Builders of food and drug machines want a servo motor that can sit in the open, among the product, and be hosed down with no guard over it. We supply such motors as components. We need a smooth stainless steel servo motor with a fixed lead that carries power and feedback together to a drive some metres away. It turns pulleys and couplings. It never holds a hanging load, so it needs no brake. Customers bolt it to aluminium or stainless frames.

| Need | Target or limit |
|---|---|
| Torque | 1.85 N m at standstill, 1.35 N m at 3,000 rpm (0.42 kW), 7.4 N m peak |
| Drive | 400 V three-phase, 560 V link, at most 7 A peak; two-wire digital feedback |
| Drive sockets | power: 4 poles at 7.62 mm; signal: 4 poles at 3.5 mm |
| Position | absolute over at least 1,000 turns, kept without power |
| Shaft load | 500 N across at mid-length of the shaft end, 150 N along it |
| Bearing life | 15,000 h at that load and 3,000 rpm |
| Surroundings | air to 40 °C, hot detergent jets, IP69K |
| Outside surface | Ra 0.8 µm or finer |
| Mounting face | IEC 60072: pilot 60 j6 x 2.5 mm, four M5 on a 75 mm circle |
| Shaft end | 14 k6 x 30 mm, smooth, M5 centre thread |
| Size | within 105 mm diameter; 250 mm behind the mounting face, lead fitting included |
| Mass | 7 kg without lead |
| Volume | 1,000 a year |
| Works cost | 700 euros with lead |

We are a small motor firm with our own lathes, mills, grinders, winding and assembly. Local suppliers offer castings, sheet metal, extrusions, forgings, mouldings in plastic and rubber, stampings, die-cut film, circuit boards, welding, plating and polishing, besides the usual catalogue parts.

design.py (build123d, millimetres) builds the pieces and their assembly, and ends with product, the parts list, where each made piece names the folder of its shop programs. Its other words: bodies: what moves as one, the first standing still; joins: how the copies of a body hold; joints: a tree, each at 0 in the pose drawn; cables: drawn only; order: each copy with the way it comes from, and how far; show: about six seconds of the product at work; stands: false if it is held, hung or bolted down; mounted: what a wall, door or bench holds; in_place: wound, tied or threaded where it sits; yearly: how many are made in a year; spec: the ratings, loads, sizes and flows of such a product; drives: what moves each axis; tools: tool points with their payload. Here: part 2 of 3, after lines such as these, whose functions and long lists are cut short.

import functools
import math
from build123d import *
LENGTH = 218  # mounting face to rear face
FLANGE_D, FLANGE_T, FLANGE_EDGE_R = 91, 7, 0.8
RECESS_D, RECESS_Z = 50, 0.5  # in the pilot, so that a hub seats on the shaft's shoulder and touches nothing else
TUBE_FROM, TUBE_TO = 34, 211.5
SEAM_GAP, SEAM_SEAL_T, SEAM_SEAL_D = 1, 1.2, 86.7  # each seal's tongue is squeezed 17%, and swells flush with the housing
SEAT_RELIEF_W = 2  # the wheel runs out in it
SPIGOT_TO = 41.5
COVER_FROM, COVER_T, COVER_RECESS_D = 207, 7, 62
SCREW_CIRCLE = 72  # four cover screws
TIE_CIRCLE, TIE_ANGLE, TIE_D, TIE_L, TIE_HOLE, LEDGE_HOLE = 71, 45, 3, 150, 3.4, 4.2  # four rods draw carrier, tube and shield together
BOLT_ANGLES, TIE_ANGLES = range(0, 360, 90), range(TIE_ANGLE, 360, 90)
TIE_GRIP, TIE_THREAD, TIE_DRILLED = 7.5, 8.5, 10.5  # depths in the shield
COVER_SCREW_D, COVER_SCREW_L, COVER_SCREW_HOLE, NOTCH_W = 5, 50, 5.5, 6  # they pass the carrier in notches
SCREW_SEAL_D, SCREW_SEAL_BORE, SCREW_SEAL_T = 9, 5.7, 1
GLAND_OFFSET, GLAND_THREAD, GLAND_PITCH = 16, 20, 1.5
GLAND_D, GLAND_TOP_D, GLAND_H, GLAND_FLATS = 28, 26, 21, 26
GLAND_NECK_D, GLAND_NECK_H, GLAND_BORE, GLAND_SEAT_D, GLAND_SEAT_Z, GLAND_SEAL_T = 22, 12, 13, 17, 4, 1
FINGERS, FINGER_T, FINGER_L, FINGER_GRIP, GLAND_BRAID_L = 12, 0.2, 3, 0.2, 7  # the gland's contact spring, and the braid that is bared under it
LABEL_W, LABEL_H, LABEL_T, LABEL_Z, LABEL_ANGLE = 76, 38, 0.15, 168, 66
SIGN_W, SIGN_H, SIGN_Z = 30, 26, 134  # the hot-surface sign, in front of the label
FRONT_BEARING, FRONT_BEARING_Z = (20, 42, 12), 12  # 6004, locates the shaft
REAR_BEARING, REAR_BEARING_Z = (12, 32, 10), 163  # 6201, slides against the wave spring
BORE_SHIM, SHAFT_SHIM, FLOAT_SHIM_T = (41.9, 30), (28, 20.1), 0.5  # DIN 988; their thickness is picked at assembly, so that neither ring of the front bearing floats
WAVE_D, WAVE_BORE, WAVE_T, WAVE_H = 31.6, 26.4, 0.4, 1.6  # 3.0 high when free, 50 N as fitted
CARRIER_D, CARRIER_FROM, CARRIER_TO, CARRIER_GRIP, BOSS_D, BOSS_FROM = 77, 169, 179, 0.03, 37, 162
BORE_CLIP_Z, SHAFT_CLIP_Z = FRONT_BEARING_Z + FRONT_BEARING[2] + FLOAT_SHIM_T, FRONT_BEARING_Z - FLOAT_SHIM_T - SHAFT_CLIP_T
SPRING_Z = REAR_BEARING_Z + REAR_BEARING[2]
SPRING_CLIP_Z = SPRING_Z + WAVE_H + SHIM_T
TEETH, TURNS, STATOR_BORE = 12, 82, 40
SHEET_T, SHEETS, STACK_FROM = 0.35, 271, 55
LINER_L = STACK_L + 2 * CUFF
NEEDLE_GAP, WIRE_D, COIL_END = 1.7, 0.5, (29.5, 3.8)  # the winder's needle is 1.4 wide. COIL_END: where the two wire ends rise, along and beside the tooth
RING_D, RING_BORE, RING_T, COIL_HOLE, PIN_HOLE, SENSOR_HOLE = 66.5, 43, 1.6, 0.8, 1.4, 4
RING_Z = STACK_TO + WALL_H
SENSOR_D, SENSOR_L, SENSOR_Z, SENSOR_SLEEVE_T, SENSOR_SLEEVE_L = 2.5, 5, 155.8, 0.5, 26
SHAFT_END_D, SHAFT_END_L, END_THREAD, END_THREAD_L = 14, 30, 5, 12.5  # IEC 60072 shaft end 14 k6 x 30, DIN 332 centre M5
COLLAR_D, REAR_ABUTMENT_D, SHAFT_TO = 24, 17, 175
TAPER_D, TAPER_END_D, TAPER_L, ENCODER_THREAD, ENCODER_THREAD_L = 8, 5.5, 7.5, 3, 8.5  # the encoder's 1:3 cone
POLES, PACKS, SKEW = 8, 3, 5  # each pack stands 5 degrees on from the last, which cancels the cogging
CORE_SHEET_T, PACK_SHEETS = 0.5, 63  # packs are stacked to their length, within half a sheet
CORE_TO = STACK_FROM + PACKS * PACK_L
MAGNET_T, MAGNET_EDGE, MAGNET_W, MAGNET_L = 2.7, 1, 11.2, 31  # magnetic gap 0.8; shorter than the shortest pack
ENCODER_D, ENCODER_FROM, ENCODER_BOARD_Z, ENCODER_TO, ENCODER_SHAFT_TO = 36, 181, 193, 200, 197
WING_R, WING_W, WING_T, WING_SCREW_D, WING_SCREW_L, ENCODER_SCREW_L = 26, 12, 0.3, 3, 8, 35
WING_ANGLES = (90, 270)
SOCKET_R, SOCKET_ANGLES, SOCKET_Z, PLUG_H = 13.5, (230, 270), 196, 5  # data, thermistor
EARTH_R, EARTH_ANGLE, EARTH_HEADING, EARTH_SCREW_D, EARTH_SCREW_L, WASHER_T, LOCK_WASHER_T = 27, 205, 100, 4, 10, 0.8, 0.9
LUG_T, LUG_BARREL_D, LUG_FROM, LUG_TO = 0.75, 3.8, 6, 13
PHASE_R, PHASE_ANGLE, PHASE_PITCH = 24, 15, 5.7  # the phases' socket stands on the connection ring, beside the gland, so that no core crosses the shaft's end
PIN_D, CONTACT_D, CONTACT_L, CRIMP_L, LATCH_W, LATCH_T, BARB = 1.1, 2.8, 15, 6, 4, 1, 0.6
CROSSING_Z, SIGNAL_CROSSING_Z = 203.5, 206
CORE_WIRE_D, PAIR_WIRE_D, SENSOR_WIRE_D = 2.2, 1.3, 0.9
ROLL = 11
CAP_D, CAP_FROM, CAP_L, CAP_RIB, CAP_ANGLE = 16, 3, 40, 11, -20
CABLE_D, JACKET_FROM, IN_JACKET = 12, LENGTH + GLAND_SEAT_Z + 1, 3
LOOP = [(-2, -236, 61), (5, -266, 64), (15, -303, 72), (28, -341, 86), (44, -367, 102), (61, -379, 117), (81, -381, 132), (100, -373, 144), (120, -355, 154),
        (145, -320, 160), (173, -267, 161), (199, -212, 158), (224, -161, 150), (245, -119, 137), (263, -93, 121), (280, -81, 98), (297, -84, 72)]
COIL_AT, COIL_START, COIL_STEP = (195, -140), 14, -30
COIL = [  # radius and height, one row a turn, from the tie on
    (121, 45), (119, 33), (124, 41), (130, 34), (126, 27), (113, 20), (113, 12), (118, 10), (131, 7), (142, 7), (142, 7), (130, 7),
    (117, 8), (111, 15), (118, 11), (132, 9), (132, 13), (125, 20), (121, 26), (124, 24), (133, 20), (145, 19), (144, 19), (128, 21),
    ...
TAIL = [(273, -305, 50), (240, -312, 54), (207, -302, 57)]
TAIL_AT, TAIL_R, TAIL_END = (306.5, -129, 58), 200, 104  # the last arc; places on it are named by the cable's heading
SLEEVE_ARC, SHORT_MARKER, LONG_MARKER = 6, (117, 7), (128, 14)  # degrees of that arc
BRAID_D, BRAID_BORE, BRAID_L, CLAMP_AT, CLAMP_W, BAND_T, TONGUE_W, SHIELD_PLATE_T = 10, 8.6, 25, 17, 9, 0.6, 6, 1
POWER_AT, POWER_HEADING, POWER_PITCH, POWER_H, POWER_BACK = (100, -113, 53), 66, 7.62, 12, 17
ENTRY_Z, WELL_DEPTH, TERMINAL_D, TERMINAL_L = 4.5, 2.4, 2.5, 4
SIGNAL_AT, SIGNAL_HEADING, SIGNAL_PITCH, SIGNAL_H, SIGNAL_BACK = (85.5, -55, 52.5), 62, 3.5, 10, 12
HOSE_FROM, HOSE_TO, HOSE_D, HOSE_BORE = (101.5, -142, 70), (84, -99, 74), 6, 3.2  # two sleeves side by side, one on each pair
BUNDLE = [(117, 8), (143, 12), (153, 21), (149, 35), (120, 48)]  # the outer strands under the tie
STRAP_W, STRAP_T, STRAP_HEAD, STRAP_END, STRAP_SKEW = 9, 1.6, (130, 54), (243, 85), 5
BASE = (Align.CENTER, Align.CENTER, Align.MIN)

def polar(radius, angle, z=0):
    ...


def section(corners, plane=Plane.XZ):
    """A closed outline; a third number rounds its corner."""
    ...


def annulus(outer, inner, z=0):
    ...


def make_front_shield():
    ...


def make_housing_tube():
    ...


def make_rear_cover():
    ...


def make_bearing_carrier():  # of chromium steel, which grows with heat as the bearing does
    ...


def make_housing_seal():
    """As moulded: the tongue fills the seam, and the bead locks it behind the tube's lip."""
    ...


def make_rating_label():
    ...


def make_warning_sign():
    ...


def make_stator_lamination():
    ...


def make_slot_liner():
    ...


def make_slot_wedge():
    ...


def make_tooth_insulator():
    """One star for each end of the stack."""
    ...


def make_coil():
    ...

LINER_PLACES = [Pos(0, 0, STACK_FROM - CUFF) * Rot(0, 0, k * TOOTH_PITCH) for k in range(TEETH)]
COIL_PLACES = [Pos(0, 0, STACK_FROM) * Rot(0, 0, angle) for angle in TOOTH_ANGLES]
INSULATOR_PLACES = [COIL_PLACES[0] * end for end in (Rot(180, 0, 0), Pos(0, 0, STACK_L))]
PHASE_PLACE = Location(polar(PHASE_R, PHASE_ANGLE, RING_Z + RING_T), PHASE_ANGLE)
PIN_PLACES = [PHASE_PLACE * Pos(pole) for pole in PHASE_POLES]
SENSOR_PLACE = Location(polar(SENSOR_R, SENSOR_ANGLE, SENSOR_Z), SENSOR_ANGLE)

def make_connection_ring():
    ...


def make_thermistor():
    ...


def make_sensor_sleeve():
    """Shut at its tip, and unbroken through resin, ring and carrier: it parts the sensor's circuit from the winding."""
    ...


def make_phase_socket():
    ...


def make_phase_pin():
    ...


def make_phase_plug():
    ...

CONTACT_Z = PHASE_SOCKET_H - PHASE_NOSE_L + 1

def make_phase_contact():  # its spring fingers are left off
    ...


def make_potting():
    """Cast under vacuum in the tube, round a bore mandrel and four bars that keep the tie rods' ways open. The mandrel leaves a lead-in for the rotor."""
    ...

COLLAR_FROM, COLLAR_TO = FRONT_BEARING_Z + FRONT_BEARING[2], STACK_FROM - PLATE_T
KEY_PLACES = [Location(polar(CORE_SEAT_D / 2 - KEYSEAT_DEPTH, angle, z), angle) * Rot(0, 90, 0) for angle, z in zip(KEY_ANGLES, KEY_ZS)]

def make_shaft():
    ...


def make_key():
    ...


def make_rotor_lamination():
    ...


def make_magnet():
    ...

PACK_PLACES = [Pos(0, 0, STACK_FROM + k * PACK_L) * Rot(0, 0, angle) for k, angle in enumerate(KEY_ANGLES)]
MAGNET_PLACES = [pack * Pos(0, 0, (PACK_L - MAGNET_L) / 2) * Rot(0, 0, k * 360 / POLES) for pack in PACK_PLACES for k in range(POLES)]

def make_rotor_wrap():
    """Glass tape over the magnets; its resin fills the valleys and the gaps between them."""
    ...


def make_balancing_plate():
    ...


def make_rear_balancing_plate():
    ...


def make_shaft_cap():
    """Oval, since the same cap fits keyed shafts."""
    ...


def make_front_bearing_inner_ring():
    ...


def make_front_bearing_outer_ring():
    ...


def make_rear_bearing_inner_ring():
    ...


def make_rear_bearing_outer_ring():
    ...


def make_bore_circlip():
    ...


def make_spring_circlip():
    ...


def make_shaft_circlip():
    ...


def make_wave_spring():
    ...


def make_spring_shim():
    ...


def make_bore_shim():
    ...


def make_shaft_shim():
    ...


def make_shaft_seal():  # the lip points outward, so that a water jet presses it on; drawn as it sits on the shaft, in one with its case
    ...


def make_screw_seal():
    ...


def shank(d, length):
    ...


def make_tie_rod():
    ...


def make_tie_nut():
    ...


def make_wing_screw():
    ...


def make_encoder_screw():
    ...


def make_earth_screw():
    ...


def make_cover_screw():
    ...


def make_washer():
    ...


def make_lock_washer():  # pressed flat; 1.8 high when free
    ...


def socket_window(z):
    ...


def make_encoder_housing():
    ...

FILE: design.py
def make_encoder_coupling():
    """A band with two wings: stiff round the axis, soft along it."""
    r, t = ENCODER_D / 2, WING_T
    with BuildPart() as coupling:
        extrude(section([(r - 2, 3), (r + 3, 3), (r + 3, 0), (WING_R + 4.5, 0), (WING_R + 4.5, t), (r + 3 + t, t), (r + 3 + t, 3 + t), (r - 2, 3 + t)]), WING_W / 2, both=True)
        with BuildSketch():
            with Locations((WING_R, 0)):
                SlotOverall(WING_W - 3, WING_SCREW_D + 0.3, rotation=90)
        extrude(amount=t, mode=Mode.SUBTRACT)
        mirror(about=Plane.YZ)
        with Locations((0, 0, 3)):
            Cylinder(r + t, 5, align=BASE)
            Cylinder(r - 0.01, 5, align=BASE, mode=Mode.SUBTRACT)
    return coupling.part


def make_encoder_board():
    top = ENCODER_BOARD_Z + 1
    with BuildPart() as board:
        extrude(annulus(ENCODER_D, TAPER_D + 2, ENCODER_BOARD_Z), 1)
        with Locations((0, 0, top)):
            with PolarLocations(11, 4, SOCKET_ANGLES[1] + 75, 230):  # its chips
                Box(5, 5, 1, align=BASE)
        with Locations(*[Location(polar(SOCKET_R, angle, top), angle) for angle in SOCKET_ANGLES]):  # sockets with a keyway
            Box(4.4, 6.4, 5, align=BASE)
            with Locations((0, 0, SOCKET_Z - top)):
                Box(3.1, 5.1, 5, align=BASE, mode=Mode.SUBTRACT)
                with Locations((1.7, 0)):
                    Box(1.2, 1.3, 5, align=BASE, mode=Mode.SUBTRACT)
    return board.part


def make_encoder_cover():
    r, foot = ENCODER_D / 2, ENCODER_BOARD_Z + 1
    with BuildPart() as cover:
        revolve(section([(r - 0.6, foot), (r, foot), (r, ENCODER_TO, 1.5), (TAPER_D / 2 + 1, ENCODER_TO), (TAPER_D / 2 + 1, ENCODER_TO - 0.6), (r - 0.6, ENCODER_TO - 0.6, 0.9)]), Axis.Z)
        extrude(socket_window(foot), ENCODER_TO - foot, mode=Mode.SUBTRACT)
    return cover.part


def make_encoder_shaft():
    nose = 0.8 * TAPER_L
    with BuildPart() as shaft:
        revolve(section([(1.6, SHAFT_TO - nose), (TAPER_D / 2 - nose * (TAPER_D - TAPER_END_D) / 2 / TAPER_L, SHAFT_TO - nose), (TAPER_D / 2, SHAFT_TO), (TAPER_D / 2, ENCODER_SHAFT_TO), (1.6, ENCODER_SHAFT_TO)]), Axis.Z)
        extrude(annulus(ENCODER_D - 8, TAPER_D - 1, ENCODER_BOARD_Z - 2), 1)  # the code disc
    return shaft.part


def make_encoder_plug():
    with BuildPart() as plug:
        Box(3, 5, PLUG_H, align=BASE)
        with Locations((1.7, 0)):  # its key; the latch is left off
            Box(1, 1.2, PLUG_H - 1, align=BASE)
        with Locations((0, -1, PLUG_H), (0, 1, PLUG_H)):
            Hole(0.75, 3)
    return plug.part


# ================================================================ gland and terminals
def make_gland_body():
    with BuildPart() as body:
        revolve(section([(GLAND_BORE / 2 + 1, -COVER_T), (GLAND_THREAD / 2 - 0.7, -COVER_T), (GLAND_THREAD / 2, 0.7 - COVER_T), (GLAND_THREAD / 2, 0), (GLAND_NECK_D / 2, 0), (GLAND_NECK_D / 2, GLAND_NECK_H),
                         (GLAND_SEAT_D / 2, GLAND_NECK_H), (GLAND_SEAT_D / 2, GLAND_SEAT_Z), (GLAND_BORE / 2, GLAND_SEAT_Z), (GLAND_BORE / 2, 1 - COVER_T)]), Axis.Z)
    return body.part


GLAND_CONE = [(GLAND_SEAT_D / 2, GLAND_NECK_H + 3), (CABLE_D / 2 + 1, GLAND_H - 1), (CABLE_D / 2 + 1, GLAND_H)]


def make_gland_nut():
    with BuildPart() as nut:
        revolve(section([(GLAND_NECK_D / 2, GLAND_SEAL_T), (GLAND_D / 2, GLAND_SEAL_T), (GLAND_TOP_D / 2, GLAND_H - 1, 2), *GLAND_CONE[::-1], (GLAND_NECK_D / 2, GLAND_NECK_H + 3)]), Axis.Z)
        flat = extrude(section([(GLAND_FLATS / 2 + 2, 3), (GLAND_FLATS / 2 + 2, 16), (GLAND_FLATS / 2, 13), (GLAND_FLATS / 2, 6)]), GLAND_D / 4, both=True, mode=Mode.PRIVATE)
        with PolarLocations(0, 6, 30):
            add(flat, mode=Mode.SUBTRACT)
    return nut.part


def make_gland_insert():  # as the nut squeezes it onto the cable
    with BuildPart() as insert:
        revolve(section([(CABLE_D / 2, GLAND_SEAT_Z + FINGER_T), (GLAND_SEAT_D / 2, GLAND_SEAT_Z + FINGER_T), *GLAND_CONE, (CABLE_D / 2, GLAND_H + 1)]), Axis.Z)
    return insert.part


def make_gland_shield_spring():  # the insert presses its rim onto the body; its fingers are drawn into the braid that they grip
    root, tip, z, t = GLAND_BORE / 2 - 0.1, BRAID_D / 2 - FINGER_GRIP, GLAND_SEAT_Z, FINGER_T
    with BuildPart() as spring:
        revolve(section([(GLAND_SEAT_D / 2, z), (GLAND_SEAT_D / 2, z + t), (root - t / 2, z + t), (tip, z - FINGER_L + 0.6), (tip + 0.3, z - FINGER_L), (tip + 0.3 + t, z - FINGER_L),
                         (tip + t, z - FINGER_L + 0.6), (root, z)]), Axis.Z)
        with PolarLocations(GLAND_BORE / 2, FINGERS):
            Box(GLAND_BORE / 4, 0.6, z + t, align=(Align.MAX, Align.CENTER, Align.MIN), mode=Mode.SUBTRACT)
    return spring.part


def make_gland_braid():
    with BuildPart() as braid:
        extrude(annulus(BRAID_D, BRAID_BORE), -GLAND_BRAID_L)
    return braid.part


def make_gland_base_seal():  # as the nut squeezes it onto the cover
    with BuildPart() as seal:
        extrude(annulus(GLAND_D, GLAND_NECK_D), GLAND_SEAL_T)
    return seal.part


def make_earth_lug():
    with BuildPart() as lug:
        with BuildSketch():
            Circle(4)
            Rectangle(LUG_FROM + 0.6, 2.8, align=(Align.MIN, Align.CENTER))
            Circle(2.15, mode=Mode.SUBTRACT)
        extrude(amount=LUG_T)
        with BuildSketch(Plane.YZ.offset(LUG_FROM)):
            with Locations((0, LUG_BARREL_D / 2)):
                Circle(LUG_BARREL_D / 2)
                Circle(LUG_BARREL_D / 2 - LUG_T + 0.05, mode=Mode.SUBTRACT)
        extrude(amount=LUG_TO - LUG_FROM)
    return lug.part


# ================================================================ the cable's drive end
def on_tail(heading):
    """A frame on the cable's last arc, x along the cable."""
    return Pos(TAIL_AT) * Rot(0, 0, heading) * Pos(0, TAIL_R, 0)


JACKET_END = on_tail(TAIL_END)
POWER = Location(POWER_AT, POWER_HEADING)
SIGNAL = Location(SIGNAL_AT, SIGNAL_HEADING)
HOSE_WAY = Vector(HOSE_TO) - Vector(HOSE_FROM)
HOSE = Location(Plane(HOSE_FROM, HOSE_WAY.cross(Vector(0, 0, 1)), HOSE_WAY))
HOSES = [HOSE * Pos(side * (HOSE_D / 2 + 0.3), 0) for side in (-1, 1)]  # data, brake
HOSE_L = HOSE_WAY.length
POWER_POLES = [(1.5 - k) * POWER_PITCH for k in range(4)]  # U, V, W, earth
SIGNAL_POLES = [(1.5 - k) * SIGNAL_PITCH for k in range(4)]  # data +, data -, brake +, brake -
EAR_Y = 2 * POWER_PITCH + 2
TERMINALS = [(0, y) for y in POWER_POLES] + [(-2, -EAR_Y - 0.5)]
PLATE_SCREWS = [(-8, -EAR_Y), (-8, EAR_Y)]
FIXING_AT, FIXING_D, FIXING_THREAD = (EAR_Y + 1, POWER_H / 2), 4, (5, 12)  # the knurled screw; its thread stands out of the plug's face, into the drive's earthed case


def wrapped(thickness, arc):
    """A film round the cable's last arc, from x = 0 back along the cable."""
    with BuildPart() as film:
        with BuildSketch(Plane.YZ):
            add(annulus(CABLE_D + 2 * thickness, CABLE_D))
        revolve(axis=Axis((0, -TAIL_R, 0), (0, 0, 1)), revolution_arc=arc)
    return film.part


def make_shrink_sleeve():
    return wrapped(0.6, SLEEVE_ARC)


def make_short_marker():
    return wrapped(0.25, SHORT_MARKER[1])


def make_long_marker():
    return wrapped(0.25, LONG_MARKER[1])


def make_shield_braid():
    with BuildPart() as braid:
        with BuildSketch(Plane.YZ):
            add(annulus(BRAID_D, BRAID_BORE))
        extrude(amount=BRAID_L)
    return braid.part


def clamped(grow):
    """Across the braid and the shield plate's tongue under it."""
    r, foot = BRAID_D / 2 + grow, -BRAID_D / 2 - SHIELD_PLATE_T - grow
    with BuildSketch(Plane.YZ) as sketch:
        Circle(r)
        Polygon((-TONGUE_W / 2 - grow, foot), (TONGUE_W / 2 + grow, foot), (0.95 * r, -0.3 * r), (-0.95 * r, -0.3 * r), align=None)
    return sketch.sketch


WORM = Plane((0, 0, BRAID_D / 2 + 3.5), (1, 0, 0), (0, -1, 0))


def make_shield_clamp_band():
    with BuildPart() as band:
        extrude(clamped(BAND_T), CLAMP_W / 2, both=True)
        with BuildSketch(WORM.offset(-4)):  # the worm's housing
            Circle(3.4)
            with Locations((0, -2.2)):
                Rectangle(CLAMP_W, 2)
        extrude(amount=13)
        with BuildSketch(WORM.offset(-3)):
            Circle(2.3)
        extrude(amount=12, mode=Mode.SUBTRACT)
        with Locations(WORM.offset(2).location * Pos(0, 3)):  # the worm shows in a window
            Box(3.4, 3, 8, mode=Mode.SUBTRACT)
        extrude(clamped(0), CLAMP_W / 2, both=True, mode=Mode.SUBTRACT)
    return band.part


def make_shield_clamp_screw():
    with BuildPart() as screw:
        with BuildSketch(WORM.offset(-3)):
            Circle(2.3)
        extrude(amount=16)
        for k in range(4):
            extrude(WORM.offset(2 * k - 1.5) * annulus(5, 3.4), 1, mode=Mode.SUBTRACT)
        with BuildSketch(WORM.offset(13)):
            Circle(4)
        extrude(amount=1)
        with BuildSketch(WORM.offset(14)):
            RegularPolygon(3.2, 6, major_radius=False)
        extrude(amount=5)
        with BuildSketch(WORM.offset(19)):
            Rectangle(1, 8)
        extrude(amount=-1.5, mode=Mode.SUBTRACT)
    return screw.part


def make_power_plug():
    entries = Plane.YZ.offset(-POWER_BACK)
    with BuildPart() as plug:
        with BuildSketch():
            with Locations((4, 0)):
                RectangleRounded(POWER_BACK + 4, 4 * POWER_PITCH, 0.8, align=(Align.MAX, Align.CENTER))
            with Locations((2, 0)):
                RectangleRounded(POWER_BACK - 2, 2 * EAR_Y + 8, 2, align=(Align.MAX, Align.CENTER))  # the ears
        extrude(amount=POWER_H)
        with BuildSketch(Plane.YZ.offset(4)) as fingers:
            with Locations(*[(y, POWER_H / 2) for y in POWER_POLES]):
                Rectangle(POWER_PITCH - 1.2, POWER_H - 3)
            chamfer(fingers.vertices().group_by(Axis.Y)[-1], 1)  # it goes in one way up only
            with Locations(*[(y, POWER_H / 2) for y in POWER_POLES]):
                Rectangle(2, 4, mode=Mode.SUBTRACT)
        extrude(amount=10)
        with Locations(*[(4, y, POWER_H - 1.5) for y in POWER_POLES]):  # coding ribs
            Box(10, 1.4, 1, align=(Align.MIN, Align.CENTER, Align.MIN))
        with Locations((-5, 0, POWER_H)):  # a step behind the terminals
            Box(POWER_BACK, 4 * POWER_PITCH - 3, 1.5, align=(Align.MAX, Align.CENTER, Align.MAX), mode=Mode.SUBTRACT)
        with BuildSketch(entries):
            with Locations(*[(y, ENTRY_Z) for y in POWER_POLES]):
                Circle(1.8)
        extrude(amount=POWER_BACK + 2, mode=Mode.SUBTRACT)
        with Locations(*[(x, y, POWER_H) for x, y in TERMINALS]):
            CounterBoreHole(TERMINAL_D / 2, 2.7, WELL_DEPTH, POWER_H - ENTRY_Z)
        with BuildSketch(entries):
            with Locations(FIXING_AT):
                Circle(FIXING_D / 2 + 0.1)
        extrude(amount=POWER_BACK + 4, mode=Mode.SUBTRACT)
        with Locations(*PLATE_SCREWS):
            Cylinder(TERMINAL_D / 2, TERMINAL_L - 0.2, align=BASE, mode=Mode.SUBTRACT)
    return plug.part


def make_pan_screw():
    with BuildPart() as screw:
        Cylinder(TERMINAL_D, 2.1, align=BASE)
        fillet(screw.edges().sort_by(Axis.Z)[-1], 1.1)
        with Locations((0, 0, 2.1)), PolarLocations(0, 2, 0, 180):
            Box(2.6, 0.6, 2, mode=Mode.SUBTRACT)
        revolve(shank(TERMINAL_D, TERMINAL_L), Axis.Z)
    return screw.part


def make_knurled_screw():
    with BuildPart() as screw:
        with BuildSketch(Plane.YZ.offset(-POWER_BACK - 14)):
            Circle(3.2)
            with PolarLocations(3.5, 8, 22.5):
                Circle(0.6, mode=Mode.SUBTRACT)
        extrude(amount=10)
        with BuildSketch(Plane.YZ.offset(-POWER_BACK - 4)):  # its waist turns freely in the shield plate
            Circle(1.5)
        extrude(amount=POWER_BACK + 4 + FIXING_THREAD[0])
        with BuildSketch(Plane.YZ.offset(FIXING_THREAD[0])):
            Circle(FIXING_D / 2)
        extrude(amount=FIXING_THREAD[1] - FIXING_THREAD[0])
    return screw.part


def make_shield_plate():
    tongue = [(POWER.inverse() * JACKET_END * Pos(x, y)).position for x, y in ((BRAID_L, TONGUE_W / 2), (CLAMP_AT - CLAMP_W, TONGUE_W / 2), (CLAMP_AT - CLAMP_W, -TONGUE_W / 2), (BRAID_L, -TONGUE_W / 2))]
    with BuildPart() as plate:
        extrude(section([(1, -EAR_Y - 3), (1, EAR_Y + 3), (-POWER_BACK - 4, EAR_Y + 3, 2), (-POWER_BACK - 6, 13), (-POWER_BACK - 19, 5, 4), *[(p.X, p.Y) for p in tongue], (-POWER_BACK, -EAR_Y - 3, 4)], Plane.XY),
                SHIELD_PLATE_T, dir=(0, 0, -1))
        with Locations(*PLATE_SCREWS):
            Hole(TERMINAL_D / 2 + 0.1)
        y, z = FIXING_AT
        with BuildSketch(Plane.YZ.offset(-POWER_BACK - 4)):  # a rolled eye, on which the screw's head bears
            with Locations((y, z)):
                Circle(2.9)
                Rectangle(SHIELD_PLATE_T, z + SHIELD_PLATE_T, align=(Align.CENTER, Align.MAX))
                Circle(FIXING_D / 2 + 0.1, mode=Mode.SUBTRACT)
        extrude(amount=8)
        with Locations((4, y, -SHIELD_PLATE_T)):  # a tab, flush with the plug's face, which lies on the drive and keeps the screw captive
            Box(4, 5.6, SHIELD_PLATE_T, align=(Align.MAX, Align.CENTER, Align.MIN))
            Box(SHIELD_PLATE_T, 5.6, z + 4.5, align=(Align.MAX, Align.CENTER, Align.MIN))
        with Locations(Plane.YZ.offset(4).location * Pos(y, z)):
            Hole(1.65, SHIELD_PLATE_T)
    return plate.part


def make_signal_plug():
    with BuildPart() as plug:
        with BuildSketch():
            RectangleRounded(SIGNAL_BACK, 6 * SIGNAL_PITCH, 1, align=(Align.MAX, Align.CENTER))
        extrude(amount=SIGNAL_H)
        with Locations((0, 0, SIGNAL_H / 2)):
            Box(9, 4 * SIGNAL_PITCH, SIGNAL_H - 3, align=(Align.MIN, Align.CENTER, Align.CENTER))
        with Locations(*[(0, y, SIGNAL_H - 1.5) for y in SIGNAL_POLES]):  # coding ribs
            Box(9, 1.4, 1, align=(Align.MIN, Align.CENTER, Align.MIN))
        with Locations(*[(-SIGNAL_BACK / 2, y, SIGNAL_H) for y in SIGNAL_POLES]):  # release openings of the spring terminals
            Box(2.4, 2, 3, mode=Mode.SUBTRACT)
        with BuildSketch(Plane.YZ):  # fixing holes in the ears
            with Locations(*[(side * 2.5 * SIGNAL_PITCH, SIGNAL_H / 2) for side in (-1, 1)]):
                Circle(1.1)
        extrude(amount=-SIGNAL_BACK, mode=Mode.SUBTRACT)
        with Locations(*[(0, side * 2 * SIGNAL_PITCH, SIGNAL_H) for side in (-1, 1)]):  # grooves part them from the body
            Box(SIGNAL_BACK, 0.8, 1.5, align=(Align.MAX, Align.CENTER, Align.MAX), mode=Mode.SUBTRACT)
        for x, depth in ((-SIGNAL_BACK, 6), (9, -6)):
            with BuildSketch(Plane.YZ.offset(x)):
                with Locations(*[(y, SIGNAL_H / 2) for y in SIGNAL_POLES]):
                    Circle(0.9)
            extrude(amount=depth, mode=Mode.SUBTRACT)
    return plug.part


def make_ferrule_tube():
    with BuildPart() as tube:
        revolve(section([(-1.5, 0.75), (6, 0.75), (6, 0.9), (-1.5, 0.9)], Plane.XY), Axis.X)
    return tube.part


def make_ferrule_collar():
    with BuildPart() as collar:
        revolve(section([(-6, 1.1), (-2.5, 1.1), (-1.5, 0.9), (0, 0.9), (0, 1.2), (-1.5, 1.6), (-6, 1.6)], Plane.XY), Axis.X)
    return collar.part


def make_signal_sleeve():
    with BuildPart() as sleeve:
        extrude(annulus(HOSE_D, HOSE_BORE), HOSE_L)
        chamfer(sleeve.edges().filter_by(GeomType.CIRCLE).group_by(SortBy.RADIUS)[-1], 1)
    return sleeve.part


def make_cable_tie():  # closed; its ratchet is left off
    head = Pos(STRAP_HEAD[0], 0, STRAP_HEAD[1])
    run, rise = STRAP_END[0] - STRAP_HEAD[0], STRAP_END[1] - STRAP_HEAD[1]
    with BuildPart() as lock:
        Box(11, STRAP_W + 4, 10)
        fillet(lock.edges().filter_by(Axis.Y).group_by(Axis.Z)[-1], 3.5)
        fillet(lock.faces().filter_by(Axis.Y).edges(), 1)
    with BuildPart() as tie:
        with BuildSketch(Plane.XZ):
            Polygon(*BUNDLE, align=None)
            offset(amount=CABLE_D / 2 + STRAP_T)
        extrude(amount=STRAP_W / 2, both=True)
        with Locations(head):
            add(lock.part)
        with Locations(head * Rot(0, 0, STRAP_SKEW) * Rot(0, -math.degrees(math.atan2(rise, run)), 0)):  # the tail is left on
            Box(math.hypot(run, rise), STRAP_W - 1, STRAP_T, align=(Align.MIN, Align.CENTER, Align.MIN))
        with BuildSketch(Plane.XZ):
            Polygon(*BUNDLE, align=None)
            offset(amount=CABLE_D / 2)
        extrude(amount=STRAP_W, both=True, mode=Mode.SUBTRACT)
    return tie.part


# ================================================================ places
MOTOR = Pos(0, LENGTH - 198, FLANGE_D / 2) * Rot(90, 0, 0) * Rot(0, 0, ROLL)  # the cable is laid out from a rear face at y = -198
GLAND = MOTOR * Pos(0, GLAND_OFFSET, LENGTH)
EARTH = MOTOR * Location(polar(EARTH_R, EARTH_ANGLE, CARRIER_TO), EARTH_HEADING)
SOCKETS = [MOTOR * Location(polar(SOCKET_R, angle, SOCKET_Z), angle) for angle in SOCKET_ANGLES]
FERRULES = [SIGNAL * Pos(-SIGNAL_BACK, y, SIGNAL_H / 2) for y in SIGNAL_POLES]


def along(z):
    return MOTOR * Pos(0, 0, z)


def round_axis(radius, z, angles):
    return [MOTOR * Location(polar(radius, angle, z), angle) for angle in angles]


SEAM_SQUEEZE = (SEAM_SEAL_T - SEAM_GAP) / 2
SEAMS = [along(TUBE_FROM - SEAM_GAP - SEAM_SQUEEZE), along(TUBE_TO + SEAM_GAP + SEAM_SQUEEZE) * Rot(180, 0, 0)]

if __name__ == "__main__":
    stator_lamination, rotor_lamination, housing_seal, key = make_stator_lamination(), make_rotor_lamination(), make_housing_seal(), make_key()
    tie_rod, tie_nut, cover_screw, screw_seal, phase_pin, phase_contact = make_tie_rod(), make_tie_nut(), make_cover_screw(), make_screw_seal(), make_phase_pin(), make_phase_contact()
    wing_screw, encoder_plug, pan_screw, signal_sleeve = make_wing_screw(), make_encoder_plug(), make_pan_screw(), make_signal_sleeve()
    ferrule_tube, collar = make_ferrule_tube(), make_ferrule_collar()
    assembly = Compound(children=[
        MOTOR * make_front_shield(),  # Front shield-1
        MOTOR * make_housing_tube(),  # Housing tube-1
        MOTOR * make_rear_cover(),  # Rear cover-1
        MOTOR * make_bearing_carrier(),  # Bearing carrier-1
        *[place * housing_seal for place in SEAMS],  # Housing seal
        *[place * tie_rod for place in round_axis(TIE_CIRCLE / 2, SPIGOT_TO - TIE_GRIP + TIE_L, TIE_ANGLES)],  # Tie rod
        *[place * tie_nut for place in round_axis(TIE_CIRCLE / 2, CARRIER_TO, TIE_ANGLES)],  # Tie nut
        *[place * screw_seal for place in round_axis(SCREW_CIRCLE / 2, LENGTH, BOLT_ANGLES)],  # Screw seal
        *[place * cover_screw for place in round_axis(SCREW_CIRCLE / 2, LENGTH + SCREW_SEAL_T, BOLT_ANGLES)],  # Cover screw
        along(LABEL_Z) * Rot(0, 0, LABEL_ANGLE) * make_rating_label(),  # Rating label-1
        along(SIGN_Z) * Rot(0, 0, LABEL_ANGLE) * make_warning_sign(),  # Warning sign-1
        *[along(STACK_FROM + k * SHEET_T) * stator_lamination for k in range(SHEETS)],  # Stator lamination
        *[MOTOR * place * make_slot_liner() for place in LINER_PLACES],  # Slot liner
        *[MOTOR * place * make_tooth_insulator() for place in INSULATOR_PLACES],  # Tooth insulator
        *[MOTOR * place * make_coil() for place in COIL_PLACES],  # Coil
        *[MOTOR * place * make_slot_wedge() for place in LINER_PLACES],  # Slot wedge
        along(RING_Z) * make_connection_ring(),  # Connection ring-1
        MOTOR * PHASE_PLACE * make_phase_socket(),  # Phase socket-1
        *[MOTOR * place * phase_pin for place in PIN_PLACES],  # Phase pin
        MOTOR * SENSOR_PLACE * make_thermistor(),  # Thermistor-1
        MOTOR * SENSOR_PLACE * make_sensor_sleeve(),  # Sensor sleeve-1
        MOTOR * make_potting(),  # Potting-1
        MOTOR * make_shaft(),  # Shaft-1
        *[MOTOR * place * key for place in KEY_PLACES],  # Key
        *[MOTOR * pack * Pos(0, 0, k * CORE_SHEET_T) * rotor_lamination for pack in PACK_PLACES for k in range(PACK_SHEETS)],  # Rotor lamination
        *[MOTOR * place * make_magnet() for place in MAGNET_PLACES],  # Magnet
        MOTOR * make_rotor_wrap(),  # Rotor wrap-1
        along(COLLAR_TO) * make_balancing_plate(),  # Balancing plate-1
        along(CORE_TO) * make_rear_balancing_plate(),  # Rear balancing plate-1
        along(-CAP_FROM) * Rot(0, 0, CAP_ANGLE) * Rot(180, 0, 0) * make_shaft_cap(),  # Shaft cap-1
        along(RECESS_Z) * make_shaft_seal(),  # Shaft seal-1
        along(FRONT_BEARING_Z) * make_front_bearing_inner_ring(),  # Front bearing inner ring-1
        along(FRONT_BEARING_Z) * make_front_bearing_outer_ring(),  # Front bearing outer ring-1
        along(BORE_CLIP_Z - FLOAT_SHIM_T) * make_bore_shim(),  # Bore shim-1
        along(BORE_CLIP_Z) * make_bore_circlip(),  # Bore circlip-1
        along(FRONT_BEARING_Z - FLOAT_SHIM_T) * make_shaft_shim(),  # Shaft shim-1
        along(SHAFT_CLIP_Z) * make_shaft_circlip(),  # Shaft circlip-1
        along(REAR_BEARING_Z) * make_rear_bearing_inner_ring(),  # Rear bearing inner ring-1
        along(REAR_BEARING_Z) * make_rear_bearing_outer_ring(),  # Rear bearing outer ring-1
        along(SPRING_Z) * make_wave_spring(),  # Wave spring-1
        along(SPRING_Z + WAVE_H) * make_spring_shim(),  # Spring shim-1
        along(SPRING_CLIP_Z) * make_spring_circlip(),  # Spring circlip-1
        MOTOR * make_encoder_housing(),  # Encoder housing-1
        MOTOR * make_encoder_board(),  # Encoder board-1
        MOTOR * make_encoder_cover(),  # Encoder cover-1
        MOTOR * make_encoder_shaft(),  # Encoder shaft-1
        along(CARRIER_TO) * Rot(0, 0, WING_ANGLES[0]) * make_encoder_coupling(),  # Encoder coupling-1
        *[place * wing_screw for place in round_axis(WING_R, CARRIER_TO + WING_T, WING_ANGLES)],  # Wing screw
        along(ENCODER_SHAFT_TO) * make_encoder_screw(),  # Encoder screw-1
        *[place * encoder_plug for place in SOCKETS],  # Encoder plug
        MOTOR * PHASE_PLACE * make_phase_plug(),  # Phase plug-1
        *[MOTOR * place * phase_contact for place in PIN_PLACES],  # Phase contact
        EARTH * make_washer(),  # Washer-1
        EARTH * Pos(0, 0, WASHER_T) * make_earth_lug(),  # Earth lug-1
        EARTH * Pos(0, 0, WASHER_T + LUG_T) * make_lock_washer(),  # Lock washer-1
        EARTH * Pos(0, 0, WASHER_T + LUG_T + LOCK_WASHER_T) * make_earth_screw(),  # Earth screw-1
        GLAND * make_gland_body(),  # Gland body-1
        GLAND * make_gland_base_seal(),  # Gland base seal-1
        GLAND * make_gland_shield_spring(),  # Gland shield spring-1
        GLAND * make_gland_insert(),  # Gland insert-1
        GLAND * make_gland_nut(),  # Gland nut-1
        MOTOR * Pos(0, GLAND_OFFSET, JACKET_FROM) * make_gland_braid(),  # Gland braid-1
        JACKET_END * make_shrink_sleeve(),  # Shrink sleeve-1
        on_tail(SHORT_MARKER[0]) * make_short_marker(),  # Short marker-1
        on_tail(LONG_MARKER[0]) * make_long_marker(),  # Long marker-1
        JACKET_END * make_shield_braid(),  # Shield braid-1
        JACKET_END * Pos(CLAMP_AT, 0) * make_shield_clamp_band(),  # Shield clamp band-1
        JACKET_END * Pos(CLAMP_AT, 0) * make_shield_clamp_screw(),  # Shield clamp screw-1
        POWER * make_power_plug(),  # Power plug-1
        POWER * make_shield_plate(),  # Shield plate-1
        *[POWER * Pos(x, y, POWER_H - WELL_DEPTH) * pan_screw for x, y in TERMINALS],  # Terminal screw
        *[POWER * Pos(x, y, -SHIELD_PLATE_T) * Rot(180, 0, 0) * pan_screw for x, y in PLATE_SCREWS],  # Plate screw
        POWER * Pos(0, *FIXING_AT) * make_knurled_screw(),  # Knurled screw-1
        *[place * signal_sleeve for place in HOSES],  # Signal sleeve
        SIGNAL * make_signal_plug(),  # Signal plug-1
        *[place * ferrule_tube for place in FERRULES],  # Ferrule tube
        *[place * collar for place in FERRULES[:2]],  # White collar
        FERRULES[2] * collar,  # Red collar-1
        FERRULES[3] * collar,  # Blue collar-1
        Location(COIL_AT, COIL_START) * make_cable_tie(),  # Cable tie-1
    ])


# ================================================================ wiring
def point(place, *xyz):
    return (place * Pos(*xyz)).position


def cable(d, finish, stations):
    return {"d": d, "finish": finish, "through": [["housing", list(at), list(way.normalized())] for at, way in stations]}


def lead(d, finish, *corners):
    """A wire along straight runs, bent round each corner at a little over three diameters."""
    stations = [(corners[0], corners[1] - corners[0])]
    for before, corner, after in zip(corners, corners[1:], corners[2:]):
        a, b = (corner - before).normalized(), (after - corner).normalized()
        half, radius = math.radians(a.get_angle(b)) / 2, 3.4 * d
        reach = radius * math.tan(half)
        stations += [(corner - a * reach, a), (corner + (b - a).normalized() * radius * (1 / math.cos(half) - 1), a + b), (corner + b * reach, b)]
    return cable(d, finish, [*stations, (corners[-1], corners[-1] - corners[-2])])


def motor_cable():
    start = [point(MOTOR, 0, GLAND_OFFSET, z) for z in (JACKET_FROM, LENGTH + GLAND_H + 3)]
    turns = [Vector(COIL_AT) + polar(radius, COIL_START + k * COIL_STEP, z) for k, (radius, z) in enumerate(COIL)]
    headings = (sum(LONG_MARKER), LONG_MARKER[0], SHORT_MARKER[0], TAIL_END)
    free = [start[1], *map(Vector, LOOP), *turns, *map(Vector, TAIL), on_tail(headings[0]).position]
    ways = [(b, (b - a) * (c - b).length ** 2 + (c - b) * (b - a).length ** 2) for a, b, c in zip(free, free[1:], free[2:])]
    return cable(CABLE_D, "#f58220 plastic", [*[(at, start[1] - start[0]) for at in start], *ways, *[(on_tail(h).position, polar(1, h)) for h in headings]])


def from_gland(x, y, crossing, *corners):
    return [point(MOTOR, x, GLAND_OFFSET + y, z) for z in (JACKET_FROM + IN_JACKET, crossing)] + list(corners)


def inner_leads():
    for place, lay in zip(PIN_PLACES, ((-0.5, -3.1), (2.4, -1.9), (3, 0.9))):
        bend, crimp = (point(MOTOR * place, 0, 0, z) for z in (CROSSING_Z - RING_Z - RING_T, CONTACT_Z + CONTACT_L - CRIMP_L))
        yield lead(CORE_WIRE_D, "black plastic", *from_gland(*lay, CROSSING_Z, bend, crimp))
    barrel = WASHER_T + LUG_BARREL_D / 2
    yield lead(CORE_WIRE_D, "#b5cc2e plastic", *from_gland(-1.1, 2.9, CROSSING_Z, point(EARTH, 25, 0, CROSSING_Z - CARRIER_TO), point(EARTH, 25, 0, barrel), point(EARTH, LUG_FROM + 1, 0, barrel)))
    sensor, above = MOTOR * SENSOR_PLACE, SIGNAL_CROSSING_Z - SOCKET_Z
    for side, finish, lay in ((1, "white plastic", (-3.4, 0.3)), (-1, "blue plastic", (-2.3, -1))):
        yield lead(PAIR_WIRE_D, finish, *from_gland(*lay, SIGNAL_CROSSING_Z, point(SOCKETS[0], 0, -side, above), point(SOCKETS[0], 0, -side, PLUG_H - 2)))
        yield lead(SENSOR_WIRE_D, "white plastic", point(sensor, 0.6 * side, 0, SENSOR_L), point(sensor, 0.6 * side, 0, SIGNAL_CROSSING_Z - SENSOR_Z + 0.6 * side),
                   point(SOCKETS[1], 0, -side, above + 0.6 * side), point(SOCKETS[1], 0, -side, PLUG_H - 2))

def drive_leads():
    for y, lay, finish in zip(POWER_POLES, ((2.9, -0.6), (1.15, -2.7), (-1.15, -2.7), (-2.9, -0.6)), ("black plastic",) * 3 + ("#b5cc2e plastic",)):
        yield lead(CORE_WIRE_D, finish, point(JACKET_END, -IN_JACKET, *lay), point(JACKET_END, BRAID_L + 5, *lay), point(POWER, -POWER_BACK - 6, y, ENTRY_Z), point(POWER, 1, y, ENTRY_Z))
    for k, (ferrule, finish) in enumerate(zip(FERRULES, ("white plastic", "blue plastic", "black plastic", "black plastic"))):
        hose, x, lay = HOSES[k // 2], 0.7 * (-1, 1)[k % 2], (1.4 * (1.5 - k), 2)
        yield lead(PAIR_WIRE_D, finish, point(JACKET_END, -IN_JACKET, *lay), point(JACKET_END, BRAID_L + 3, *lay), point(hose, x, 0, -3), point(hose, x, 0, HOSE_L + 4), point(ferrule, -10, 0), point(ferrule, 4, 0))


# ================================================================ product
def copies(name, count, first=1):
    return [f"{name}-{k}" for k in range(first, first + count)]


def made(folder, material, finish, **more):
    return {"folder": folder, "material": material, "finish": finish, **more}


def bought(name, material, finish, grams, **more):
    return {"bought": name, "material": material, "finish": finish, "grams": grams, **more}


def put(names, way, travel):
    return {"put": [names] if isinstance(names, str) else names, "from": list(way), "travel": travel}


def stacked(names):
    return [{"put": names[:1]}, *[put(name, REAR, 5) for name in names[1:]]]


def outward(place):
    return point(MOTOR * place, 1, 0) - point(MOTOR * place, 0, 0)


FRONT, REAR, UP = (0, 1, 0), (0, -1, 0), (0, 0, 1)
STATOR_SHEETS, ROTOR_SHEETS, MAGNETS = copies("Stator lamination", SHEETS), copies("Rotor lamination", PACKS * PACK_SHEETS), copies("Magnet", PACKS * POLES)
STATOR_PACKS = [STATOR_SHEETS[k * SHEETS // TEETH:(k + 1) * SHEETS // TEETH] for k in range(TEETH)]
CORE_PACKS = [ROTOR_SHEETS[k * PACK_SHEETS:(k + 1) * PACK_SHEETS] for k in range(PACKS)]
LINERS, WEDGES, INSULATORS, COILS = copies("Slot liner", TEETH), copies("Slot wedge", TEETH), copies("Tooth insulator", 2), copies("Coil", TEETH)
PLATES, PINS = ["Balancing plate-1", "Rear balancing plate-1"], copies("Phase pin", 3)
FERRULE_TUBES, COLLARS = copies("Ferrule tube", 4), [*copies("White collar", 2), "Red collar-1", "Blue collar-1"]
LOCKED = [(copies("Tie rod", 4), "Front shield-1"), *[([f"Tie nut-{k}"], f"Tie rod-{k}") for k in range(1, 5)], (["Encoder screw-1"], "Shaft-1"), (copies("Wing screw", 2), "Bearing carrier-1"), (copies("Cover screw", 4), "Housing tube-1")]
ENCODER = "absolute encoder 36, 18 bit, 4096 turns, two-wire interface 7 to 12 V 0.15 A, for 120 C, with thermistor input and a temperature sensor of its own"
FRONT_BALL_BEARING = "deep-groove ball bearing 6004-2Z C3, 20 x 42 x 12, steel shields, polyurea grease for 160 C"
REAR_BALL_BEARING = "deep-groove ball bearing 6201-2Z C3, 12 x 32 x 10, steel shields, polyurea grease for 160 C"
SENSOR = "winding temperature sensor PT1000 in a shut double sleeve, reinforced insulation 4 kV, for 175 C, with PTFE leads"
PHASE_HEADER = f"keyed board header, 3 poles at {PHASE_PITCH}, 600 V 9 A, for 150 C"
PHASE_PLUG = f"keyed latching crimp plug, 3 poles at {PHASE_PITCH}, 600 V 9 A, for 150 C"
CABLE_GLAND = "hygienic EMC cable gland M20 x 1.5, stainless, cable 10 to 13 mm, IP69K"
POWER_PLUG = "motor power plug, 4 poles at 7.62, 630 V 20 A, with shield plate"
HOSE_CLAMP = "worm-drive hose clamp 8 to 16 x 9, stainless"
FERRULE = "insulated wire ferrule 0.75 x 6"
POLISHED = "stainless steel"
PLUG_SCREW = bought(POWER_PLUG, "steel", "zinc steel", 0.4, threads=[{"male": True, "d": TERMINAL_D, "pitch": 0.45, "from": [0, 0, 0], "to": [0, 0, -TERMINAL_L]}])

product = {
    "name": "Hygienic stainless servo motor",
    "yearly": 1000,
    "pieces": {
        "Front shield": made("front_shield", "stainless steel 316", POLISHED, threads=[
            {"male": False, "d": TIE_D, "pitch": 0.5, "from": list(polar(TIE_CIRCLE / 2, a, SPIGOT_TO)), "to": list(polar(TIE_CIRCLE / 2, a, SPIGOT_TO - TIE_THREAD))} for a in TIE_ANGLES]),
        "Housing tube": made("housing_tube", "stainless steel 316", POLISHED),
        "Rear cover": made("rear_cover", "stainless steel 316", POLISHED),
        "Bearing carrier": made("bearing_carrier", "stainless steel 430", "bright steel"),
        "Housing seal": made("housing_seal", "rubber FKM", "black rubber"),  # food grade
        "Shaft": made("shaft", "stainless steel 316", POLISHED),
        "Balancing plate": made("balancing_plate", "brass C360", "brass"),
        "Rear balancing plate": made("rear_balancing_plate", "brass C360", "brass"),
        "Stator lamination": made("stator_lamination", "electrical steel M270-35A", "steel"),
        "Rotor lamination": made("rotor_lamination", "electrical steel M400-50A", "steel"),
        "Tooth insulator": made("tooth_insulator", "PBT-GF30 V0", "black plastic"),
        "Slot liner": made("slot_liner", "PET", "white plastic", flexible=True),  # polyester film faced with aramid paper, class F
        "Slot wedge": made("slot_wedge", "PET", "white plastic", flexible=True),  # the same
        "Connection ring": made("connection_ring", "FR4", "green"),
        "Coil": bought(f"enamelled copper wire {WIRE_D}, grade 2, class H, 19 m for a motor winding of {TURNS} turns", "copper", "copper", 33.3),  # only the wire is bought; it is wound here
        "Thermistor": bought(SENSOR, "glass", "blue plastic", 0.2),
        "Sensor sleeve": bought(SENSOR, "PVDF", "#d9c9a0 plastic", 0.2),
        "Potting": bought("two-part epoxy potting resin, mineral-filled, class F", "epoxy", "dark grey plastic", 161),
        "Magnet": bought(f"NdFeB N42UH arc magnet {MAGNET_W} x {MAGNET_L} x {MAGNET_T}, nickel-plated", "neodymium", "nickel", 5.7),
        "Rotor wrap": bought("glass banding tape with epoxy resin, class H", "glass fibre and epoxy", "#b9b48f plastic", 21),
        "Key": bought("parallel key DIN6885 A 4 x 4 x 20, steel C45", "steel C45", "bright steel", 2.4),
        "Front bearing inner ring": bought(FRONT_BALL_BEARING, "bearing steel 100Cr6", "bright steel", 19),
        "Front bearing outer ring": bought(FRONT_BALL_BEARING, "bearing steel 100Cr6", "bright steel", 50),
        "Rear bearing inner ring": bought(REAR_BALL_BEARING, "bearing steel 100Cr6", "bright steel", 9),
        "Rear bearing outer ring": bought(REAR_BALL_BEARING, "bearing steel 100Cr6", "bright steel", 29),
        "Bore circlip": bought("bore circlip DIN 472 42 x 1.75, groove 44.5 x 1.85", "spring steel", "blackened spring steel", 5.4, flexible=True),
        "Shaft circlip": bought("shaft circlip DIN 471 20 x 1.2, groove 19 x 1.3", "spring steel", "blackened spring steel", 1.3, flexible=True),
        "Spring circlip": bought("bore circlip DIN 472 32 x 1.2, groove 33.7 x 1.3", "spring steel", "blackened spring steel", 2.3, flexible=True),
        "Bore shim": bought("shim ring 30 x 42 x 0.5, steel, DIN 988", "steel", "bright steel", 2.6),
        "Shaft shim": bought("shim ring 20 x 28 x 0.5, steel, DIN 988", "steel", "bright steel", 1.2),
        "Wave spring": bought("wave spring washer for bearing 6201, 31.6 x 26.4 x 0.4, 50 N", "spring steel", "bright steel", 0.7, flexible=True),
        "Spring shim": bought("shim ring 22 x 32 x 0.3, steel, DIN 988", "steel", "bright steel", 1),
        "Shaft seal": bought("rotary shaft seal 17 x 35 x 7, PTFE lip for unhardened shafts, in a stainless case", "PTFE", "white plastic", 13),
        "Tie rod": {"bought": f"ROD M{TIE_D}x{TIE_L}"},  # class 8.8
        "Tie nut": {"bought": f"ISO4032 M{TIE_D}"},  # class 8
        "Cover screw": {"bought": f"ISO4017 M{COVER_SCREW_D}x{COVER_SCREW_L}", "material": "stainless steel 316", "finish": POLISHED},
        "Screw seal": bought("bonded seal M5, 5.7 x 9 x 1, stainless with FKM lip", "stainless steel 316", POLISHED, 0.3),
        "Wing screw": {"bought": f"ISO4762 M{WING_SCREW_D}x{WING_SCREW_L}"},
        "Encoder screw": {"bought": f"ISO4762 M{ENCODER_THREAD}x{ENCODER_SCREW_L}"},
        "Earth screw": {"bought": f"ISO4762 M{EARTH_SCREW_D}x{EARTH_SCREW_L}"},
        "Washer": {"bought": "ISO7089 M4"},
        "Lock washer": bought("spring lock washer M4, DIN 127 B, 4.1 x 7.6 x 0.9", "spring steel", "zinc steel", 0.2),
        "Earth lug": bought("crimp ring terminal M4, bare, 0.5-1.5 mm2", "copper, tinned", "tin", 0.7),
        "Phase socket": bought(PHASE_HEADER, "PPS-GF40", "black plastic", 3),
        "Phase pin": bought(PHASE_HEADER, "brass, tinned", "tin", 0.2),
        "Phase plug": bought(PHASE_PLUG, "PA46", "#e8e0c8 plastic", 2.2),
        "Phase contact": bought(PHASE_PLUG, "phosphor bronze, tinned", "tin", 0.4),
        "Encoder housing": bought(ENCODER, "aluminium", "aluminium", 32),
        "Encoder board": bought(ENCODER, "FR4", "green plastic", 5),
        "Encoder cover": bought(ENCODER, "steel", "zinc steel", 6),
        "Encoder coupling": bought(ENCODER, "stainless spring steel 301", "bright steel", 2.2),
        "Encoder shaft": bought(ENCODER, "stainless steel 303", "bright steel", 12),
        "Encoder plug": bought("latching crimp plug, 2 poles at 2, 50 V 2 A, for 125 C", "PA46", "white plastic", 0.2),
        "Gland body": bought(CABLE_GLAND, "stainless steel 316", POLISHED, 28, threads=[{"male": True, "d": GLAND_THREAD, "pitch": GLAND_PITCH, "from": [0, 0, 0], "to": [0, 0, -COVER_T]}]),
        "Gland nut": bought(CABLE_GLAND, "stainless steel 316", POLISHED, 36),
        "Gland insert": bought(CABLE_GLAND, "silicone", "black rubber", 1.6),
        "Gland base seal": bought(CABLE_GLAND, "silicone", "black rubber", 0.3),
        "Gland shield spring": bought(CABLE_GLAND, "phosphor bronze", "bronze", 0.4, flexible=True),
        "Gland braid": bought("shield braid 10, bared end of the motor cable", "copper, tinned", "tin", 0.8),  # part of the bought cable
        "Rating label": bought(f"self-adhesive polyester label {LABEL_W} x {LABEL_H}", "PET", "white plastic", 0.5),
        "Warning sign": bought(f"self-adhesive polyester hot-surface sign ISO 7010 W017, {SIGN_W} wide", "PET", "#f9c80e plastic", 0.1),
        "Shaft cap": bought("shaft protection cap 14 x 40", "LDPE", "#e2e455 plastic", 2.2),
        "Shrink sleeve": bought("heat-shrink sleeve 12 x 21", "polyolefin", "black plastic", 0.5),
        "Signal sleeve": bought("heat-shrink sleeve 6 x 47, glue-lined", "polyolefin", "black plastic", 0.9),
        "Short marker": bought("wrap-round cable marker label 25 long", "PET", "white plastic", 0.1),
        "Long marker": bought("wrap-round cable marker label 50 long", "PET", "white plastic", 0.2),
        "Shield braid": bought("shield braid 10 under copper foil tape, bared end of the motor cable", "copper", "copper", 3),  # part of the bought cable
        "Shield clamp band": bought(HOSE_CLAMP, "stainless steel 304", "bright steel", 5),
        "Shield clamp screw": bought(HOSE_CLAMP, "stainless steel 304", "bright steel", 4),
        "Power plug": bought(POWER_PLUG, "PA6-GF30 V0", "black plastic", 24, threads=[
            *[{"male": False, "d": TERMINAL_D, "pitch": 0.45, "from": [x, y, POWER_H - WELL_DEPTH], "to": [x, y, ENTRY_Z]} for x, y in TERMINALS],
            *[{"male": False, "d": TERMINAL_D, "pitch": 0.45, "from": [x, y, 0], "to": [x, y, TERMINAL_L - 0.2]} for x, y in PLATE_SCREWS]]),
        "Shield plate": bought(POWER_PLUG, "steel", "blackened steel", 14),
        "Terminal screw": PLUG_SCREW,
        "Plate screw": PLUG_SCREW,
        "Knurled screw": bought(POWER_PLUG, "steel", "nickel", 5),  # its M4 thread goes into the drive
        "Signal plug": bought("signal plug, 4 poles at 3.5, spring terminals, 160 V 8 A", "PA6-GF30 V0", "black plastic", 5),
        "Ferrule tube": bought(FERRULE, "copper, tinned", "tin", 0.05),
        "White collar": bought(FERRULE, "PP", "white plastic", 0.03),
        "Red collar": bought(FERRULE, "PP", "#a8303c plastic", 0.03),
        "Blue collar": bought(FERRULE, "PP", "#7fa6dc plastic", 0.03),
        "Cable tie": bought("cable tie 9 x 300, nylon", "PA6", "#ddd6d0 plastic", 5),
    },
    "bodies": {
        "housing": ["Front shield-1"],
        "rotor": ["Shaft-1", *copies("Key", PACKS), *ROTOR_SHEETS, *MAGNETS, "Rotor wrap-1", *PLATES, "Shaft cap-1", "Shaft circlip-1", "Shaft shim-1",
                  "Front bearing inner ring-1", "Rear bearing inner ring-1", "Encoder shaft-1", "Encoder screw-1"],
    },
    "joins": [
        *[[a, b, "glue"] for stack in (STATOR_SHEETS, *CORE_PACKS) for a, b in zip(stack, stack[1:])],  # bonding varnish, baked under load
        *[[sheet, "Housing tube-1", "press"] for sheet in STATOR_SHEETS[:-math.ceil(SEAT_RELIEF_W / SHEET_T)]],  # a shrink fit, with the tube at 170 C
        *[[name, "Potting-1", "glue"] for name in ("Housing tube-1", "Sensor sleeve-1", "Connection ring-1", *LINERS, *WEDGES, *INSULATORS, *COILS)],
        *[[name, "Connection ring-1", "solder"] for name in (*COILS, *PINS)],
        ["Bearing carrier-1", "Housing tube-1", "press"],  # it stays on the ledge until the tie nuts clamp it
        ["Phase plug-1", "Phase socket-1", "snap"],
        *[[name, "Shaft-1", "glue"] for name in (PLATES[0], *[sheets[len(sheets) // 2] for sheets in CORE_PACKS])],
        *[[name, "Rotor wrap-1", "glue"] for name in (*MAGNETS, *PLATES)],
        *[[name, "Shaft-1", "press"] for name in (PLATES[1], "Front bearing inner ring-1", "Rear bearing inner ring-1")],
        ["Front bearing outer ring-1", "Front shield-1", "glue"],  # retaining compound for 150 C, against creep
        ["Gland shield spring-1", "Gland braid-1", "clamp"],
        ["Shaft cap-1", "Shaft-1", "press"],
        *[[name, into, "glue"] for names, into in LOCKED for name in names],  # medium thread lock
        ["Shaft seal-1", "Front shield-1", "press"],
        ["Rating label-1", "Housing tube-1", "glue"],
        ["Warning sign-1", "Housing tube-1", "glue"],
        ["Shield clamp band-1", "Shield braid-1", "clamp"],
        ["Shield clamp band-1", "Shield plate-1", "clamp"],
        *[[tube, "Signal plug-1", "press"] for tube in FERRULE_TUBES],  # gripped by the terminals' springs
        *[[collar, tube, "press"] for collar, tube in zip(COLLARS, FERRULE_TUBES)],
        ["Encoder board-1", "Encoder housing-1", "glue"],
        ["Encoder cover-1", "Encoder board-1", "glue"],
        ["Encoder coupling-1", "Encoder housing-1", "press"],
    ],
    "joints": [{"name": "shaft", "type": "hinge", "on": "housing", "moves": "rotor", "at": list(MOTOR.position), "axis": list(FRONT)}],
    "drives": [{"joint": "shaft", "by": ["Coil-1", "Magnet-1"], "rated": 1.35, "peak": 7.4, "speed": 18000, "brake": False}],
    "tools": [{"on": "Shaft-1", "at": list(along(-SHAFT_END_L / 2).position), "payload_kg": 50}],  # the 500 N that a pulley may put on the shaft
    # Power: the servo drive, 400 V three-phase from a 560 V link, 1.07 A at standstill and 4.5 A peak. Power plug, three 1 mm2 cores, phase plug and socket, connection ring, twelve coils in star.
    # The fuses are ahead of the drive, which limits the current and cuts it when the thermistor reads 140 C or the encoder's own sensor 120 C.
    # Earth: power plug, 1 mm2 core, lug on the bearing carrier, which the tie nuts clamp to the tube's ledge.
    # Screen: at the motor, braid, the gland's spring and body, cover; at the drive, braid, hose clamp, shield plate, knurled screw and the drive's case.
    # Encoder: 7 to 12 V, 0.15 A from the drive, on the same shielded pair as its data. Signal plug, first encoder plug.
    # Thermistor: two leads in their sleeve, apart from the phases, to the second encoder plug; it reports over the data pair.
    # Brake pair: 24 V, on the signal plug; cut back and sleeved in the gland, since this version has no brake. Safe torque off is in the drive.
    # The cores run unbroken and insulated through jacket and braid, but are drawn only where they come out at each end
    "cables": [motor_cable(), *inner_leads(), *drive_leads()],
    "order": [
        {"group": "ring", "steps": [
            {"put": ["Connection ring-1"]},
            put(["Phase socket-1", *PINS], REAR, 10)]},
        *[{"group": f"stator pack {k + 1}", "steps": stacked(sheets)} for k, sheets in enumerate(STATOR_PACKS)],
        {"group": "stator", "steps": [
            {"put": ["@stator pack 1"]},
            *[put(f"@stator pack {k + 1}", REAR, 5) for k in range(1, len(STATOR_PACKS))],  # each is turned one tooth on from the last, which evens out the strip's crown
            put(LINERS, REAR, LINER_L + 5),
            put(INSULATORS[0], FRONT, 10),
            put(INSULATORS[1], REAR, 10),
            {"put": COILS, "in_place": "wound"},
            put(WEDGES, REAR, LINER_L + 15),
            put("@ring", REAR, 10)]},  # then the high-voltage test, while the winding can still be mended
